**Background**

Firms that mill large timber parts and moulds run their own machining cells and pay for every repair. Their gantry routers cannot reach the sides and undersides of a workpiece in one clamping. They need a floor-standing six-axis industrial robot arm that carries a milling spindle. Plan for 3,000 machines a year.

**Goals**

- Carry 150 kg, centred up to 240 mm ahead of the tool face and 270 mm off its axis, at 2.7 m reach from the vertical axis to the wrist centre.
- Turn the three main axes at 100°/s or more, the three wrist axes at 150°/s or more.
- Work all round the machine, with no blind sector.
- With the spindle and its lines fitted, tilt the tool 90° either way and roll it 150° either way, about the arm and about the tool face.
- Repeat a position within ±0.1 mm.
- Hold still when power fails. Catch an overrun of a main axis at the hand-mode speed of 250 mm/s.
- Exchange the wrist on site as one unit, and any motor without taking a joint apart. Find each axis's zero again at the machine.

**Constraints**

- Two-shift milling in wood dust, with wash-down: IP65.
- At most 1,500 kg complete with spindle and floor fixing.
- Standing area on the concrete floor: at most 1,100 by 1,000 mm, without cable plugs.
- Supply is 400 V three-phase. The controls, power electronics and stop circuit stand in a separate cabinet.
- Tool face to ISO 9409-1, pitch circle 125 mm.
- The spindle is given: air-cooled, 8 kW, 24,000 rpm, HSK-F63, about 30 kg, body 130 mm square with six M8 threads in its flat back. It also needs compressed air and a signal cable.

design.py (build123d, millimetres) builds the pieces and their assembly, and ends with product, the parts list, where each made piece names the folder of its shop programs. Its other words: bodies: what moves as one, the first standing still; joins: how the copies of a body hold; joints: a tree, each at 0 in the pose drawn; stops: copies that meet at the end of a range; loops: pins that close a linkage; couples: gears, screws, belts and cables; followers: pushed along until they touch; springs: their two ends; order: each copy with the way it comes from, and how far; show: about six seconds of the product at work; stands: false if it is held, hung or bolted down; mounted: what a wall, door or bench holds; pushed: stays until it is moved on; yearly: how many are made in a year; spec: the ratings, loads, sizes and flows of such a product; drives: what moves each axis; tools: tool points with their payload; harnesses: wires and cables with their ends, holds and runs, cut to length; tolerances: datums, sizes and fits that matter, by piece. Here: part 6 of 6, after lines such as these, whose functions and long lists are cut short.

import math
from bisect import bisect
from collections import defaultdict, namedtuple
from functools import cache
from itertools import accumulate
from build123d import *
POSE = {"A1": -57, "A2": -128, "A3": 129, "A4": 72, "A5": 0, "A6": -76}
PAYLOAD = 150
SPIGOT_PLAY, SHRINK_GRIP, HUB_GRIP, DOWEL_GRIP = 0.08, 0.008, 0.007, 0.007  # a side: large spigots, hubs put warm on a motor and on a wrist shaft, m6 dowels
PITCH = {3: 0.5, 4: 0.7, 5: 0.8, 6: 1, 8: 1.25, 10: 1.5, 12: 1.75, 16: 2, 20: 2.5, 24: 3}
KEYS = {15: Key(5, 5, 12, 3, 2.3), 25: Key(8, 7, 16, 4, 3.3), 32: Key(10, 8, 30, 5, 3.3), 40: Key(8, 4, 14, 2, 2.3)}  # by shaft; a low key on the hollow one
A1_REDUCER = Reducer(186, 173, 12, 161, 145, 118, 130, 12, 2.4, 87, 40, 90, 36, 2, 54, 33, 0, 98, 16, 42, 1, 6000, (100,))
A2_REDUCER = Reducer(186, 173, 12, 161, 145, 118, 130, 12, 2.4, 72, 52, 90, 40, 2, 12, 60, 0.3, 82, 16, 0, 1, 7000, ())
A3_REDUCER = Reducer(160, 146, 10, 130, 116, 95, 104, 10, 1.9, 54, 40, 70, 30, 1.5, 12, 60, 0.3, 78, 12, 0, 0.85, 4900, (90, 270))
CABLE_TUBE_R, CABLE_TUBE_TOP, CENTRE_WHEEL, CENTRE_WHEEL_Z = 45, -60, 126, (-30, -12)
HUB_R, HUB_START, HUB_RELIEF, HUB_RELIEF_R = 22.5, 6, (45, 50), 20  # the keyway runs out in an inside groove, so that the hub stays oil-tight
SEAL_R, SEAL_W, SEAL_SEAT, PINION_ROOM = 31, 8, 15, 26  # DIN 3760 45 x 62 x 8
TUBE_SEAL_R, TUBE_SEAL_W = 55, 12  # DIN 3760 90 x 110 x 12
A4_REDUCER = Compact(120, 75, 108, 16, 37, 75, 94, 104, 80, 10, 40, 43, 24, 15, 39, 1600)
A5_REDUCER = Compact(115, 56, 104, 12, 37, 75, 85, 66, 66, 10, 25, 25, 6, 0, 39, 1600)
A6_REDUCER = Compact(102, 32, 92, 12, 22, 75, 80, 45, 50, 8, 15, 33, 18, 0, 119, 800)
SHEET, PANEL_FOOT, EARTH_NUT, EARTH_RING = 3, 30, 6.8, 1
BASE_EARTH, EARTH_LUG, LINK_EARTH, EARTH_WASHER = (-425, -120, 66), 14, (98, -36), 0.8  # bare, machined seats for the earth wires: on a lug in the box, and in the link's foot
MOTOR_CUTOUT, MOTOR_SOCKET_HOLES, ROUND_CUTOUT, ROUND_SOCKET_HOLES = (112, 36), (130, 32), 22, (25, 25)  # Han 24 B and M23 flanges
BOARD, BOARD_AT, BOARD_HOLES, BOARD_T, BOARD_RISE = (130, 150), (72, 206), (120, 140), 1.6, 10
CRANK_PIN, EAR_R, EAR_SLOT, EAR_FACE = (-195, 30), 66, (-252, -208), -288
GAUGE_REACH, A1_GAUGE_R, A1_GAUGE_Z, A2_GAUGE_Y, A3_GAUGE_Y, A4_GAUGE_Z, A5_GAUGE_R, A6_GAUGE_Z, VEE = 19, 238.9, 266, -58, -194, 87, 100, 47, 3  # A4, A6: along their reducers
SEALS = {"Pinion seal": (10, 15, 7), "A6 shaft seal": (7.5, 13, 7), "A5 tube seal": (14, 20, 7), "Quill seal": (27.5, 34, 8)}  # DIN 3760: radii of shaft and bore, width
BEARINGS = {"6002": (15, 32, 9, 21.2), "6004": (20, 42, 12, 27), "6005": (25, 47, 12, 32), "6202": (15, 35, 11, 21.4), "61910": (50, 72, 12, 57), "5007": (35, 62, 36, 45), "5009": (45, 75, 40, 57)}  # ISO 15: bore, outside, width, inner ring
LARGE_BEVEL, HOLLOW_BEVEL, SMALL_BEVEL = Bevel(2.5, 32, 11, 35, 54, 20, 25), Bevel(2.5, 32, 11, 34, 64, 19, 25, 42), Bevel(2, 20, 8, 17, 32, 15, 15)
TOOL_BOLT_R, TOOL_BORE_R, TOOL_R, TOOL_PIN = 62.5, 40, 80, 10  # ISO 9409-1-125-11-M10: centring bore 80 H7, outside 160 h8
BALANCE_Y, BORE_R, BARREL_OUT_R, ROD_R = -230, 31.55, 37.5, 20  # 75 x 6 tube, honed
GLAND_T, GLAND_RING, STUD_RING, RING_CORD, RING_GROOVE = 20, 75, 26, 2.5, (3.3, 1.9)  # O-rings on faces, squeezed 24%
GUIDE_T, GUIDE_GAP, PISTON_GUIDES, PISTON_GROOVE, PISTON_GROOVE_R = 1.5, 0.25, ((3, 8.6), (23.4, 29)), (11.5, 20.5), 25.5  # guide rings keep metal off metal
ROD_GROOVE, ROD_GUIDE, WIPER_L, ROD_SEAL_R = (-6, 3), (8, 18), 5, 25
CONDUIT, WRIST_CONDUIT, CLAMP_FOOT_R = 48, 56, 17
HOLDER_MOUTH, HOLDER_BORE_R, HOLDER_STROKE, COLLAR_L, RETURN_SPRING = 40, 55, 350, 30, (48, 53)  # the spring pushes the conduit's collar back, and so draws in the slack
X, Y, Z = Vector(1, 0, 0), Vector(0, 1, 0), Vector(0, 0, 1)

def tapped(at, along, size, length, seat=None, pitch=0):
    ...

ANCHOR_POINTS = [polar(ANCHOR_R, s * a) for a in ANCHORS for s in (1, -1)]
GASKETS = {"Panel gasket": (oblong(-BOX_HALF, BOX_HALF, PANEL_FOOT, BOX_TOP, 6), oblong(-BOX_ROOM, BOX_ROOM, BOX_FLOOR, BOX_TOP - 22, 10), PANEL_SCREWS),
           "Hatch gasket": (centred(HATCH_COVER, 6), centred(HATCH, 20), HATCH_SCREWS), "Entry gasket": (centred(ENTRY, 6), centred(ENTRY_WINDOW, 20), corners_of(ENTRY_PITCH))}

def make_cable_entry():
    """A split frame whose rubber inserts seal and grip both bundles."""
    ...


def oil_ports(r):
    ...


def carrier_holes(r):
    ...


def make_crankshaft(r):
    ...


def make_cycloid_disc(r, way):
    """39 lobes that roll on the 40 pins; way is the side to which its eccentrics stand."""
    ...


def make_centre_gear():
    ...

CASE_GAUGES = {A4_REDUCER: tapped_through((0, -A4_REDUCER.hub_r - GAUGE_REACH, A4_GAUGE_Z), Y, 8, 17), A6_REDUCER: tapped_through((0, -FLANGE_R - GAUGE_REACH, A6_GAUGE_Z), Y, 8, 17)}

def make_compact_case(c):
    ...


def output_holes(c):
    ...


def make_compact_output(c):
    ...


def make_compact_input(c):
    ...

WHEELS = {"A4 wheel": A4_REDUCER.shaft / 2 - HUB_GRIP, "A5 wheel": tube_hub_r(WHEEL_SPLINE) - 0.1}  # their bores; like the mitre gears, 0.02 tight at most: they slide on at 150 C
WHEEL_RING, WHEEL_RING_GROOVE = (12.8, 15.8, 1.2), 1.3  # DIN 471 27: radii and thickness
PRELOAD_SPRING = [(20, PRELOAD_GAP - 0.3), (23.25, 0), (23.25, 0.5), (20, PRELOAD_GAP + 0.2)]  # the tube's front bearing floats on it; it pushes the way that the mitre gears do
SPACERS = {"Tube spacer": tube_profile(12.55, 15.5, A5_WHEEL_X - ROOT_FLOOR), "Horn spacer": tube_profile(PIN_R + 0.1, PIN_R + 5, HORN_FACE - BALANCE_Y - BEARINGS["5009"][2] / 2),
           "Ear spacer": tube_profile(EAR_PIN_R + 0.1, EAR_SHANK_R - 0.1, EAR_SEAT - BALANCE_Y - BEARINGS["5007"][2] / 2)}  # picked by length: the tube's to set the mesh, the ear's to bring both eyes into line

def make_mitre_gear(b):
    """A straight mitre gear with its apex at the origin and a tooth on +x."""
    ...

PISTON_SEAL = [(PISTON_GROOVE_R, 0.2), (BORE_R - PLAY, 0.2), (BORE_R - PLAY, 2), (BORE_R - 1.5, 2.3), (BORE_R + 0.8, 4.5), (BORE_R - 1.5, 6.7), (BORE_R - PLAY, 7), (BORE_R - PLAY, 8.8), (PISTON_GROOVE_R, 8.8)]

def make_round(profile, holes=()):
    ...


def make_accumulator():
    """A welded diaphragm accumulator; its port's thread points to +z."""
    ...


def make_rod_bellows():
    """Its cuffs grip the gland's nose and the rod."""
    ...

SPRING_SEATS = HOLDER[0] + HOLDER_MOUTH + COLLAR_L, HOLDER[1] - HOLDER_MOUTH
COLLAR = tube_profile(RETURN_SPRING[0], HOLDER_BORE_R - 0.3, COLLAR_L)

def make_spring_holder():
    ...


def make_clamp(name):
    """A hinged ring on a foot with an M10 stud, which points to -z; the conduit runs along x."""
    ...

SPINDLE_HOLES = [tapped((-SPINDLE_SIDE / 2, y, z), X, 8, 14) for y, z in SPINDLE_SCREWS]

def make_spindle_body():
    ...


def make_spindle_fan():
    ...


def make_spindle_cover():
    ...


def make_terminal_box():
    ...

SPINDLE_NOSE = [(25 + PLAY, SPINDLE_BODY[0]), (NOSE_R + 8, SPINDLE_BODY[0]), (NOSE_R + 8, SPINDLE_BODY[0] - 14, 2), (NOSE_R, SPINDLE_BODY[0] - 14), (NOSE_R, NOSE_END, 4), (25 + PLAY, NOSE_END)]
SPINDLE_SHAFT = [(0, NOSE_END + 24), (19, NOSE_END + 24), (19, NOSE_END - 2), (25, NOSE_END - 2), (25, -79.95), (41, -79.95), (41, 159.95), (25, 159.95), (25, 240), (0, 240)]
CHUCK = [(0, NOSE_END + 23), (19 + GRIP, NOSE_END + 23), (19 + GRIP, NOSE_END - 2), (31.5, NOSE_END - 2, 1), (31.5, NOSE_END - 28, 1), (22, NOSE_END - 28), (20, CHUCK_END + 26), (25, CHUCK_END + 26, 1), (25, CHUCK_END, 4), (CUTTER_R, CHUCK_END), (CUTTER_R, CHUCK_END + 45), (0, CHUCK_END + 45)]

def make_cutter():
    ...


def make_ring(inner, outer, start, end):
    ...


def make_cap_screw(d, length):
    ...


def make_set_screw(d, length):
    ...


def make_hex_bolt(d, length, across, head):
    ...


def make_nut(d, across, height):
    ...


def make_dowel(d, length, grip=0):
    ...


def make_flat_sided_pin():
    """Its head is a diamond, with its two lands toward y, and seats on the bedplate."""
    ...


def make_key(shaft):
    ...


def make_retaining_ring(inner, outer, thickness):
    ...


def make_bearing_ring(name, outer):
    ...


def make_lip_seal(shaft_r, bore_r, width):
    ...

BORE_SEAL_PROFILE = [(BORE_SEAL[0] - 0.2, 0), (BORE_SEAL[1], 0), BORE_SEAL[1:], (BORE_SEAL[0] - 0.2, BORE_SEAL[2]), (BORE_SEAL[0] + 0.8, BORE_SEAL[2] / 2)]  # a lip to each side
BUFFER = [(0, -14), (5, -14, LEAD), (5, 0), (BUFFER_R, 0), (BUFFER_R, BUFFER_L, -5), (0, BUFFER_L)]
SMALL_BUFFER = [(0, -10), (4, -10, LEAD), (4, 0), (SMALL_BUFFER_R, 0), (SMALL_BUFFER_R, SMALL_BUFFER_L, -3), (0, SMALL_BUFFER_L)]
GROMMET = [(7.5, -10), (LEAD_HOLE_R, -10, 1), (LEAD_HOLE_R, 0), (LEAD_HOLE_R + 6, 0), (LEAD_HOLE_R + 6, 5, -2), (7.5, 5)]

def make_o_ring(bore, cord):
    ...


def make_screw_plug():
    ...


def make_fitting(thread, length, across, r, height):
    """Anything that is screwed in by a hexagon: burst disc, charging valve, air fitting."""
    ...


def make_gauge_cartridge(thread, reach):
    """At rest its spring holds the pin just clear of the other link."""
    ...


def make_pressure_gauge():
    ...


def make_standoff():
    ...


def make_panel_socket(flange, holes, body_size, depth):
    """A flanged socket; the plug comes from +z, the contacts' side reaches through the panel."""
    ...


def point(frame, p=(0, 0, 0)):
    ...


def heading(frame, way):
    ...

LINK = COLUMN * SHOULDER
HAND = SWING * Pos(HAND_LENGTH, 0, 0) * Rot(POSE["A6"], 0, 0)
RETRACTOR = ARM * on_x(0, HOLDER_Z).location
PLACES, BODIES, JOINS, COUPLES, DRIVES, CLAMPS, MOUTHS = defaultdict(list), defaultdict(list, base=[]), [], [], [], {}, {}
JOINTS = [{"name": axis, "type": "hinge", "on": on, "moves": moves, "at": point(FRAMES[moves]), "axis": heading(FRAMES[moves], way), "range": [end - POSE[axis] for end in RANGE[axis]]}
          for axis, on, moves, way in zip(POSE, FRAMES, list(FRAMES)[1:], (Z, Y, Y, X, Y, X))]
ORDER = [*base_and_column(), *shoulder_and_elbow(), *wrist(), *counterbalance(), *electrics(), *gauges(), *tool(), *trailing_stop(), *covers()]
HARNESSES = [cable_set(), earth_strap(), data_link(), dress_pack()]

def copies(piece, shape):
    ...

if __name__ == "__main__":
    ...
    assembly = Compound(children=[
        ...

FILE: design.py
        *copies("A3 crankshaft", make_crankshaft(A3_REDUCER)),  # A3 crankshaft
        *copies("A3 first cycloid disc", make_cycloid_disc(A3_REDUCER, 1)),  # A3 first cycloid disc
        *copies("A3 second cycloid disc", make_cycloid_disc(A3_REDUCER, -1)),  # A3 second cycloid disc
        *copies("A1 centre gear", make_centre_gear()),  # A1 centre gear
        *copies("A4 reducer case", make_compact_case(A4_REDUCER)),  # A4 reducer case
        *copies("A4 reducer output", make_compact_output(A4_REDUCER)),  # A4 reducer output
        *copies("A4 reducer input", make_compact_input(A4_REDUCER)),  # A4 reducer input
        *copies("A5 reducer case", make_compact_case(A5_REDUCER)),  # A5 reducer case
        *copies("A5 reducer output", make_compact_output(A5_REDUCER)),  # A5 reducer output
        *copies("A5 reducer input", make_compact_input(A5_REDUCER)),  # A5 reducer input
        *copies("A6 reducer case", make_compact_case(A6_REDUCER)),  # A6 reducer case
        *copies("A6 reducer output", make_compact_output(A6_REDUCER)),  # A6 reducer output
        *copies("A6 reducer input", make_compact_input(A6_REDUCER)),  # A6 reducer input
        *copies("Large mitre gear", make_mitre_gear(LARGE_BEVEL)),  # Large mitre gear
        *copies("Hollow mitre gear", make_mitre_gear(HOLLOW_BEVEL)),  # Hollow mitre gear
        *copies("Small mitre gear", make_mitre_gear(SMALL_BEVEL)),  # Small mitre gear
        *copies("Bearing 6002 inner ring", make_bearing_ring("6002", False)),  # Bearing 6002 inner ring
        *copies("Bearing 6002 outer ring", make_bearing_ring("6002", True)),  # Bearing 6002 outer ring
        *copies("Bearing 6004 inner ring", make_bearing_ring("6004", False)),  # Bearing 6004 inner ring
        *copies("Bearing 6004 outer ring", make_bearing_ring("6004", True)),  # Bearing 6004 outer ring
        *copies("Bearing 6005 inner ring", make_bearing_ring("6005", False)),  # Bearing 6005 inner ring
        *copies("Bearing 6005 outer ring", make_bearing_ring("6005", True)),  # Bearing 6005 outer ring
        *copies("Bearing 61910 inner ring", make_bearing_ring("61910", False)),  # Bearing 61910 inner ring
        *copies("Bearing 61910 outer ring", make_bearing_ring("61910", True)),  # Bearing 61910 outer ring
        *copies("Bearing 6202 inner ring", make_bearing_ring("6202", False)),  # Bearing 6202 inner ring
        *copies("Bearing 6202 outer ring", make_bearing_ring("6202", True)),  # Bearing 6202 outer ring
        *copies("Bearing 5007 inner ring", make_bearing_ring("5007", False)),  # Bearing 5007 inner ring
        *copies("Bearing 5007 outer ring", make_bearing_ring("5007", True)),  # Bearing 5007 outer ring
        *copies("Bearing 5009 inner ring", make_bearing_ring("5009", False)),  # Bearing 5009 inner ring
        *copies("Bearing 5009 outer ring", make_bearing_ring("5009", True)),  # Bearing 5009 outer ring
        *copies("Input seal", make_lip_seal(HUB_R, SEAL_R, SEAL_W)),  # Input seal
        *copies("Tube seal", make_lip_seal(CABLE_TUBE_R, TUBE_SEAL_R, TUBE_SEAL_W)),  # Tube seal
        *copies("Pinion seal", make_lip_seal(*SEALS["Pinion seal"])),  # Pinion seal
        *copies("A6 shaft seal", make_lip_seal(*SEALS["A6 shaft seal"])),  # A6 shaft seal
        *copies("A5 tube seal", make_lip_seal(*SEALS["A5 tube seal"])),  # A5 tube seal
        *copies("Tube bore seal", make_round(BORE_SEAL_PROFILE)),  # Tube bore seal
        *copies("Quill seal", make_lip_seal(*SEALS["Quill seal"])),  # Quill seal
        *copies("Rod seal", make_lip_seal(ROD_R, ROD_SEAL_R, 8)),  # Rod seal
        *copies("Rod wiper", make_lip_seal(ROD_R, ROD_SEAL_R, WIPER_L)),  # Rod wiper
        *copies("Rod guide ring", make_ring(ROD_R + 0.04, ROD_R + GUIDE_T, 0.15, 9.85)),  # Rod guide ring
        *copies("Piston seal", make_round(PISTON_SEAL)),  # Piston seal
        *copies("Piston guide ring", make_ring(BORE_R - GUIDE_T, BORE_R - 0.04, 0.05, 5.55)),  # Piston guide ring
        *copies("Gland seal", make_o_ring(GLAND_RING, RING_CORD)),  # Gland seal
        *copies("Stud seal", make_o_ring(STUD_RING, RING_CORD)),  # Stud seal
        *copies("Shim ring", make_ring(7.55, 10.5, 0, 1)),  # Shim ring
        *copies("Preload spring", make_round(PRELOAD_SPRING)),  # Preload spring
        *copies("Rod bellows", make_rod_bellows()),  # Rod bellows
        *copies("Accumulator", make_accumulator()),  # Accumulator
        *copies("Pressure gauge", make_pressure_gauge()),  # Pressure gauge
        *copies("Screw plug", make_screw_plug()),  # Screw plug
        *copies("Spring holder", make_spring_holder()),  # Spring holder
        *copies("Conduit collar", make_round(COLLAR)),  # Conduit collar
        *copies("Return spring", make_ring(*RETURN_SPRING, 0, SPRING_SEATS[1] - SPRING_SEATS[0])),  # Return spring
        *copies("Spindle body", make_spindle_body()),  # Spindle body
        *copies("Spindle fan", make_spindle_fan()),  # Spindle fan
        *copies("Spindle cover", make_spindle_cover()),  # Spindle cover
        *copies("Cutter", make_cutter()),  # Cutter
        *copies("Standoff", make_standoff()),  # Standoff
        *copies("Spindle nose", make_round(SPINDLE_NOSE)),  # Spindle nose
        *copies("Spindle terminal box", make_terminal_box()),  # Spindle terminal box
        *copies("Spindle shaft", make_round(SPINDLE_SHAFT)),  # Spindle shaft
        *copies("Collet chuck", make_round(CHUCK)),  # Collet chuck
        *copies("Charging valve", make_fitting(16, 12, 22, 9, 34)),  # Charging valve
        *copies("Burst disc", make_fitting(16, 12, 22, 9, 12)),  # Burst disc
        *copies("Gauge cartridge", make_gauge_cartridge(8, GAUGE_REACH)),  # Gauge cartridge
        *copies("Long gauge cartridge", make_gauge_cartridge(12, A1_GAUGE_R - A1_REDUCER.body_r)),  # Long gauge cartridge
        *copies("Air fitting", make_fitting(12, 16, 17, 7, 18)),  # Air fitting
        *copies("Buffer", make_round(BUFFER)),  # Buffer
        *copies("Small buffer", make_round(SMALL_BUFFER)),  # Small buffer
        *copies("Cable entry", make_cable_entry()),  # Cable entry
        *copies("Lead grommet", make_round(GROMMET)),  # Lead grommet
        *copies("Conduit clamp", make_clamp("Conduit clamp")),  # Conduit clamp
        *copies("Wrist conduit clamp", make_clamp("Wrist conduit clamp")),  # Wrist conduit clamp
        *copies("Large cable clamp", make_clamp("Large cable clamp")),  # Large cable clamp
        *copies("Small cable clamp", make_clamp("Small cable clamp")),  # Small cable clamp
        *copies("Lead clamp", make_clamp("Lead clamp")),  # Lead clamp
        *copies("Motor cable socket", make_panel_socket((144, 45), MOTOR_SOCKET_HOLES, (110, 34), 20)),  # Motor cable socket
        *copies("Round socket", make_panel_socket((32, 32), ROUND_SOCKET_HOLES, (20.5, 20.5), 14)),  # Round socket
        *copies("Key 5x5", make_key(15)),  # Key 5x5
        *copies("Retaining ring", make_retaining_ring(*WHEEL_RING)),  # Retaining ring
        *copies("Dowel 6x32", make_dowel(6, 32)),  # Dowel 6x32
        *copies("Hardened dowel 10x24", make_dowel(10, 24, DOWEL_GRIP)),  # Hardened dowel 10x24
        *copies("Hardened dowel 16x50", make_dowel(16, 50, DOWEL_GRIP)),  # Hardened dowel 16x50
        *copies("Set screw", make_set_screw(6, 6)),  # Set screw
        *copies("Dowel 20x45", make_dowel(20, 45)),  # Dowel 20x45
        *copies("Flat-sided pin", make_flat_sided_pin()),  # Flat-sided pin
        *copies("Stud M20x50", make_ring(0, 10, -50, 0)),  # Stud M20x50
        *copies("Anchor stud", make_ring(0, 10, -55, 0)),  # Anchor stud
        *copies("Anchor nut", make_nut(20, 30, 18)),  # Anchor nut
        *copies("Earth nut", make_nut(8, 13, EARTH_NUT)),  # Earth nut
        *copies("Earth washer", make_ring(4.2, 7.5, 0, EARTH_WASHER)),  # Earth washer
        *copies("Fitting nut", make_nut(12, 18, 6)),  # Fitting nut
        *copies("Washer M24", make_ring(12.5, 22, 0, 4)),  # Washer M24
        *copies("Bolt M24x75", make_hex_bolt(24, 75, 36, 15)),  # Bolt M24x75
        *copies("Screw M3x8", make_cap_screw(3, 8)),  # Screw M3x8
        *copies("Screw M6x12", make_cap_screw(6, 12)),  # Screw M6x12
        *copies("Screw M6x16", make_cap_screw(6, 16)),  # Screw M6x16
        *copies("Screw M6x35", make_cap_screw(6, 35)),  # Screw M6x35
        *copies("Screw M8x16", make_cap_screw(8, 16)),  # Screw M8x16
        *copies("Screw M8x20", make_cap_screw(8, 20)),  # Screw M8x20
        *copies("Screw M8x22", make_cap_screw(8, 22)),  # Screw M8x22
        *copies("Screw M8x25", make_cap_screw(8, 25)),  # Screw M8x25
        *copies("Screw M8x30", make_cap_screw(8, 30)),  # Screw M8x30
        *copies("Screw M8x35", make_cap_screw(8, 35)),  # Screw M8x35
        *copies("Screw M8x40", make_cap_screw(8, 40)),  # Screw M8x40
        *copies("Screw M8x50", make_cap_screw(8, 50)),  # Screw M8x50
        *copies("Screw M8x80", make_cap_screw(8, 80)),  # Screw M8x80
        *copies("Screw M8x140", make_cap_screw(8, 140)),  # Screw M8x140
        *copies("Screw M8x150", make_cap_screw(8, 150)),  # Screw M8x150
        *copies("Screw M10x25", make_cap_screw(10, 25)),  # Screw M10x25
        *copies("Screw M10x30", make_cap_screw(10, 30)),  # Screw M10x30
        *copies("Screw M10x35", make_cap_screw(10, 35)),  # Screw M10x35
        *copies("Screw M10x40", make_cap_screw(10, 40)),  # Screw M10x40
        *copies("Screw M10x45", make_cap_screw(10, 45)),  # Screw M10x45
        *copies("Screw M10x65", make_cap_screw(10, 65)),  # Screw M10x65
        *copies("Screw M12x35", make_cap_screw(12, 35)),  # Screw M12x35
        *copies("Screw M12x45", make_cap_screw(12, 45)),  # Screw M12x45
        *copies("Screw M12x50", make_cap_screw(12, 50)),  # Screw M12x50
        *copies("Screw M12x90", make_cap_screw(12, 90)),  # Screw M12x90
        *copies("Screw M12x140", make_cap_screw(12, 140)),  # Screw M12x140
        *copies("Screw M12x160", make_cap_screw(12, 160)),  # Screw M12x160
        *copies("Screw M16x50", make_cap_screw(16, 50)),  # Screw M16x50
        *copies("Screw M16x55", make_cap_screw(16, 55)),  # Screw M16x55
    ])


# ---- Product
ORANGE, BLACK, STEEL = "#e8671c paint", "#1d1f23 paint", "bright steel"


def threads(holes):
    return [{"male": False, "d": h.thread, "pitch": h.pitch or PITCH[h.thread], "from": list(h.at), "to": list(h.at + h.along * h.tapped)} for h in holes if h.thread]


def stud(d, length, pitch=0):
    return [{"male": True, "d": d, "pitch": pitch or PITCH[d], "from": [0, 0, 0], "to": [0, 0, -length]}]


def bought(name, material, finish, grams, screwed=None):
    return {"bought": name, "material": material, "finish": finish, "grams": grams, **({"threads": screwed} if screwed else {})}


MADE = {("ductile iron", ORANGE): ["Column", "Stop rim", "Link arm", "Wrist body", "Swing housing", "Swing cheek"],
        ("ductile iron", BLACK): ["Base", "Gland"],
        ("aluminium A356", ORANGE): ["Arm housing", "Wrist root", "Bearing plate", "Gear case", "Gear cover"],
        ("mild steel S235", "#9a9da0 paint"): ["Bedplate"],
        ("mild steel S235", BLACK): ["Box lid", "Box hatch", "Connector panel", "Dress bracket", "Dress rail", "Wrist bracket"],
        ("mild steel S235", ORANGE): ["Head cover", "Arm cover"],
        ("case-hardening steel 16MnCr5", STEEL): ["A1 input pinion", "A2 input pinion", "A3 input pinion"],
        ("alloy steel 42CrMo4", STEEL): ["A4 pinion", "A5 pinion", *WHEELS, "A6 idler", "Idler pin", "Drive shaft", "Shaft sleeve", "A5 tube", "A6 shaft", "A6 coupling", "Cross shaft", "Seal sleeve", *SPACERS],
        ("foam", "black rubber"): list(GASKETS),
        ("alloy steel 42CrMo4", "zinc steel"): ["Tool flange", "Horn pin", "Ear pin", "Stop pin"],
        ("structural steel S355", BLACK): ["Cylinder barrel", "Manifold", "End cap", "Rear eye", "Rod eye", "Trailing stop"],
        ("structural steel S355", ORANGE): ["Stop dog"],
        ("ductile iron", STEEL): ["Piston"],
        ("hardened shaft steel", "chrome"): ["Piston rod"],
        ("aluminium 6061-T6", "aluminium"): ["Spindle adapter", "Spindle plate"],
        ("stainless steel 304", "stainless steel"): ["Barrel guard"],
        ("acetal (POM)", "black plastic"): ["Cable liner"],
        ("FR4", "green plastic"): ["Resolver board"]}
PIECES = {name: {"folder": name.lower().replace(" ", "_"), "material": material, "finish": finish} for (material, finish), names in MADE.items() for name in names}
for kind, name, grams in (("Main", "AC servomotor 400 V 6 kW, 36 N m and 17 A at standstill, with 24 V holding brake and resolver", 27000), ("Wrist", "AC servomotor 400 V 2.5 kW, 11 N m and 7 A at standstill, with 24 V holding brake and resolver", 10000)):
    for part, material, finish, share in (("housing", "aluminium", BLACK, 0.27), ("stator", "steel", "copper", 0.42), ("rotor", "steel", STEEL, 0.25), ("brake", "steel", "blackened steel", 0.045), ("resolver", "steel", "brass", 0.009), ("socket", "zinc", BLACK, 0.003)):
        PIECES[f"{kind} motor {part}"] = bought(name, material, finish, round(grams * share))
PIECES["Wrist motor straight socket"] = PIECES["Wrist motor socket"]
for axis, r, name, size in (("A1", A1_REDUCER, "hollow two-stage cycloidal reducer 6000 N m, ratio 25.4 from its centre gear", 1), ("A2", A2_REDUCER, "two-stage cycloidal reducer 7000 N m, ratio 201", 1), ("A3", A3_REDUCER, "two-stage cycloidal reducer 4900 N m, ratio 201", 0.6)):
    for part, material, finish, grams in (("reducer case", "steel", ORANGE, 28500), ("reducer carrier", "steel", STEEL, 23500), ("main bearing", "bearing steel", "chrome", 2600), ("output seal", "rubber", "black rubber", 400),
                                          ("spigot seal", "rubber", "black rubber", 10), ("crankshaft", "steel", "blackened steel", 1000 if r.bore else 1900), ("first cycloid disc", "steel", STEEL, 5800), ("second cycloid disc", "steel", STEEL, 5800)):
        PIECES[f"{axis} {part}"] = bought(name, material, finish, round(grams * size), threads(carrier_holes(r) if "carrier" in part else oil_ports(r) if "case" in part else []))
PIECES["A1 centre gear"] = bought(PIECES["A1 reducer case"]["bought"], "steel", "blackened steel", 6400)
for axis, c, grams in (("A4", A4_REDUCER, (6700, 17000, 1200)), ("A5", A5_REDUCER, (7500, 9000, 500)), ("A6", A6_REDUCER, (3000, 5500, 250))):
    for part, finish, mass in zip(("case", "output", "input"), (ORANGE, ORANGE, STEEL), grams):
        PIECES[f"{axis} reducer {part}"] = bought(f"cycloidal reducer, size {2 * c.case_r}, {c.rated} N m, ratio {c.ratio}, sealed, with crossed-roller output bearing", "steel", finish, mass, threads(output_holes(c) if part == "output" else [CASE_GAUGES[c]] if part == "case" and c in CASE_GAUGES else []))
for size, grams in (("6002", (11, 19)), ("6004", (25, 44)), ("6005", (30, 50)), ("6202", (16, 29)), ("61910", (50, 85))):
    for ring, mass in zip(("inner", "outer"), grams):
        PIECES[f"Bearing {size} {ring} ring"] = bought("open deep-groove ball bearing {} C3, {} x {} x {}".format(size, *BEARINGS[size]), "bearing steel", STEEL, mass)
for size, grams in (("5007", (150, 300)), ("5009", (240, 460))):
    for ring, mass in zip(("inner", "outer"), grams):
        PIECES[f"Bearing {size} {ring} ring"] = bought("sealed double-row cylindrical roller bearing NNF {}, {} x {} x {}".format(size, *BEARINGS[size]), "bearing steel", STEEL, mass)
PIECES |= {name: bought(f"rotary shaft seal {2 * shaft:g} x {2 * bore:g} x {width}, type A, FKM", "rubber", "black rubber", round(0.6 * bore)) for name, (shaft, bore, width) in SEALS.items()}
PIECES |= {f"Hardened dowel {d}x{length}": bought(f"hardened dowel pin {d} m6 x {length}, ISO 8734", "bearing steel", STEEL, grams) for d, length, grams in ((10, 24, 15), (16, 50, 78))}
for part, material, finish, grams in (("body", "aluminium", "aluminium", 17000), ("fan", "PA6", "black plastic", 1300), ("nose", "steel", BLACK, 4500), ("cover", "aluminium", BLACK, 50), ("terminal box", "aluminium", BLACK, 600), ("shaft", "steel", STEEL, 7000)):
    PIECES[f"Spindle {part}"] = bought("air-cooled milling spindle motor 380 V 8 kW 24000 rpm, HSK-F63", material, finish, grams, threads(SPINDLE_HOLES) if part == "body" else None)
PIECES |= {name: {"bought": "ISO4762 " + name.split()[1], "finish": "blackened steel"} for name in PLACES if name.startswith("Screw M")}
PIECES |= {name: {"bought": "ISO2338 " + name.split()[1]} for name in PLACES if name.startswith("Dowel")}
PRESET_TOOL = "preset tool: collet chuck HSK-F63 ER32 with a two-flute router cutter 12 x 165"
SPRING_HOLDER = f"dress pack holder, nominal size {WRIST_CONDUIT}, with conduit collar and compression spring (wire 5, outer 106, 16 coils, free length 580)"
PIECES |= {
    "Key 5x5": bought("parallel key DIN6885 A {} x {} x {}, steel C45".format(*KEYS[15]), "steel C45", STEEL, 2.2),
    "Retaining ring": bought("retaining ring (circlip) 27 x 1.2, DIN 471", "spring steel", "blackened steel", 2.4) | {"flexible": True},
    "Tube bore seal": bought("double-lip rotary shaft seal 15 x 21 x 3, FKM", "rubber", "black rubber", 1),
    "Large mitre gear": bought("ground mitre bevel gear, module 2.5, 32 teeth, bore 25 with keyway", "steel", "blackened steel", 380),
    "Hollow mitre gear": bought("ground mitre bevel gear, module 2.5, 32 teeth, splined bore 25 x 0.5 x 48, counterbored 32 K6", "steel", "blackened steel", 400),
    "Small mitre gear": bought("ground mitre bevel gear, module 2, 20 teeth, bore 15 with keyway", "steel", "blackened steel", 90),
    "Input seal": bought("rotary shaft seal 45 x 62 x 8, type A, FKM", "rubber", "black rubber", 25),
    "Tube seal": bought("rotary shaft seal 90 x 110 x 12, type A, NBR", "rubber", "black rubber", 90),
    "Rod seal": bought("hydraulic rod seal 40 x 50 x 8, polyurethane U-ring, 400 bar", "rubber", "black rubber", 6),
    "Rod wiper": bought("rod wiper seal 40 x 50 x 5, polyurethane, steel cased", "rubber", "black rubber", 8),
    "Rod bellows": bought("rod bellows, NBR, cuffs 62 and 40, 60 to 330 long", "rubber", "black rubber", 100),
    "Rod guide ring": bought("split guide ring 40 x 43 x 9.7, bronze-filled PTFE band", "PTFE", "brown plastic", 6) | {"flexible": True},
    "Piston guide ring": bought("split guide ring 63 x 60 x 5.5, bronze-filled PTFE band", "PTFE", "brown plastic", 5) | {"flexible": True},
    "Gland seal": {"bought": f"ORING {GLAND_RING}x{RING_CORD}"},
    "Stud seal": {"bought": f"ORING {STUD_RING}x{RING_CORD}"},
    "Piston seal": bought("compact hydraulic piston seal 63 x 51 x 9, polyurethane with two back-up rings, 400 bar", "rubber", "black rubber", 11),
    "Preload spring": bought("bearing preload disc spring 46.5 x 40 x 0.5", "spring steel", "blackened steel", 2) | {"flexible": True},
    "Shim ring": bought("shim ring 15 x 21 x 1, steel, DIN 988", "steel", STEEL, 1.3),
    "Accumulator": bought("diaphragm accumulator 0.95 l, 330 bar, nitrogen, M22x1.5 with captive seal", "steel", BLACK, 4200, [{"male": True, "d": 22, "pitch": 1.5, "from": [0, 0, 0], "to": [0, 0, 14]}]),
    "Pressure gauge": bought("back entry pressure gauge 63, 0 to 400 bar, M16x1.5 with captive seal", "stainless steel", "stainless steel", 200, stud(16, 12, 1.5)),
    "Charging valve": bought("hydraulic test and charging coupling M16x1.5 with captive seal", "steel", "zinc steel", 80, stud(16, 12, 1.5)),
    "Screw plug": bought("screw plug M16x1.5 with captive seal, steel, hexagon socket 8", "steel", "zinc steel", 22, stud(16, 12, 1.5)),
    "Burst disc": bought("burst disc plug 300 bar, M16x1.5 with captive seal", "stainless steel", "stainless steel", 45, stud(16, 12, 1.5)),
    "Gauge cartridge": bought("zeroing gauge cartridge M8 with sprung pin and cap", "steel", "zinc steel", 22, stud(8, 10)),
    "Long gauge cartridge": bought("zeroing gauge cartridge M12 with long sprung pin and cap", "steel", "zinc steel", 60, stud(12, 10)),
    "Air fitting": bought("bulkhead push-in fitting 8 mm, M12x1", "brass", "nickel", 25, stud(12, 16, 1)),
    "Buffer": bought("polyurethane stop buffer 50 x 30, 90 Shore A, stud M10", "rubber", "black rubber", 115, stud(10, 14)),
    "Small buffer": bought("polyurethane stop buffer 30 x 20, 90 Shore A, stud M8", "rubber", "black rubber", 30, stud(8, 10)),
    "Cable entry": bought("split cable entry frame IP65, with strain-relief inserts for a 40 and a 22 mm bundle", "PA6-GF30", "black plastic", 380),
    "Lead grommet": bought("split cable grommet for a 40 mm hole", "rubber", "black rubber", 25),
    "Conduit clamp": bought(f"conduit clamp, nominal size {CONDUIT}, polyamide, stud M10", "PA6-GF30", "black plastic", 190, stud(10, 12)),
    "Wrist conduit clamp": bought(f"conduit clamp, nominal size {WRIST_CONDUIT}, polyamide, stud M10", "PA6-GF30", "black plastic", 210, stud(10, 12)),
    "Lead clamp": bought("cable clamp for a 20 mm bundle, polyamide, stud M10", "PA6-GF30", "black plastic", 28, stud(10, 12)),
    "Large cable clamp": bought("cable clamp for a 40 to 48 mm bundle, polyamide, stud M10", "PA6-GF30", "black plastic", 140, stud(10, 12)),
    "Small cable clamp": bought("cable clamp for a 32 mm bundle, polyamide, stud M10", "PA6-GF30", "black plastic", 42, stud(10, 12)),
    "Spring holder": bought(SPRING_HOLDER, "PA6-GF30", "black plastic", 2400),
    "Conduit collar": bought(SPRING_HOLDER, "PA6-GF30", "black plastic", 90),
    "Return spring": bought(SPRING_HOLDER, "spring steel", "zinc steel", 780),
    "Collet chuck": bought(PRESET_TOOL, "steel", "blackened steel", 1100),
    "Cutter": bought(PRESET_TOOL, "steel", "blackened steel", 120),
    "Motor cable socket": bought("modular heavy-duty panel socket, size 24 B, 690 V, leading PE and six modules of 4 x 40 A and 2 x 10 A, with flange seal", "aluminium", "aluminium", 520),
    "Round socket": bought("M23 flange socket with flange seal", "brass", "nickel", 70),
    "Standoff": bought("brass board spacer M3 x 10 with a 4 mm stud", "brass", "brass", 2, stud(3, 4) + threads([tapped((0, 0, BOARD_RISE), -Z, 3, 7)])),
    "Flat-sided pin": bought("hardened and ground diamond locating pin, head 19.94 x 27 with lands of 3, shank 12 n6 x 18", "bearing steel", STEEL, 54),
    "Earth washer": bought("serrated lock washer M8, DIN 6798 A", "spring steel", "zinc steel", 0.8),
    "Set screw": {"bought": "ISO4026 M6x6"},
    "Stud M20x50": {"bought": "ROD M20x50"},
    "Anchor stud": {"bought": "ROD M20x55"},  # only what stands above the concrete
    "Anchor nut": {"bought": "ISO4032 M20"},
    "Fitting nut": {"bought": "ISO4035 M12x1"},
    "Earth nut": {"bought": "ISO4032 M8"},
    "Washer M24": {"bought": "ISO7089 M24"},
    "Bolt M24x75": {"bought": "ISO4017 M24x75"},
}

MILLING = [(1.5, -10, -80, 110, 0, -30, 0), (0.8, -10, -68, 118, 0, -50, 0), (1.4, -48, -55, 98, 25, -45, -10), (1.2, -80, -60, 105, -30, -50, 45), (1.4, *POSE.values())]

product = {
    "name": "Six-axis industrial robot arm with milling spindle",
    "yearly": 3000,
    "pieces": PIECES,
    "bodies": BODIES,
    "joins": JOINS,
    "joints": JOINTS,
    "loops": [{"between": ["rod", "link"], "at": point(LINK, (CRANK_PIN[0], BALANCE_Y, CRANK_PIN[1])), "axis": heading(LINK, Y)}],
    "stops": [{"joint": "collar", "at": travel, "between": ["Conduit collar-1", "Spring holder-1"]} for travel in (0, HOLDER_STROKE)],
    "springs": [{"copy": "Return spring-1", "from": ["collar", point(RETRACTOR, (0, 0, SPRING_SEATS[0]))], "to": ["arm", point(RETRACTOR, (0, 0, SPRING_SEATS[1]))]}],
    "couples": COUPLES,
    "followers": [{"joint": "trailing stop", "between": ["Trailing stop-1", "Stop dog-1"], "pushed": True}],
    "drives": DRIVES,
    "tools": [{"on": "Tool flange-1", "at": point(HAND), "payload_kg": PAYLOAD}],
    "harnesses": HARNESSES,
    "tolerances": {"together": [["Stop dog", "Stop rim"], ["Bearing plate", "Wrist root"]]},  # their dowel holes get the last pass of the reamer as a clamped pair
    "order": ORDER,
    "stands": False,
    "mounted": ["Bedplate-1", *(f"Anchor stud-{k + 1}" for k in range(len(ANCHOR_POINTS)))],
    "spec": {"grams": 1068000 + 145000 + 55000,  # robot, bedplate, and spindle with dress pack
             "volts": 400, "mates": [["Tool flange-1", f"PCD {2 * TOOL_BOLT_R:g}"]],
             "loads": [{"on": "Tool flange-1", "newtons": round(9.81 * PAYLOAD), "way": [0, 0, -1], "at": point(HAND)}, {"in": "Cylinder barrel-1", "bar": 300}]},
    "show": [{"move": {axis: angle - POSE[axis] for axis, angle in zip(POSE, angles)} | {"spindle": 1440 * k}, "seconds": seconds} for k, (seconds, *angles) in enumerate(MILLING, 1)],
}
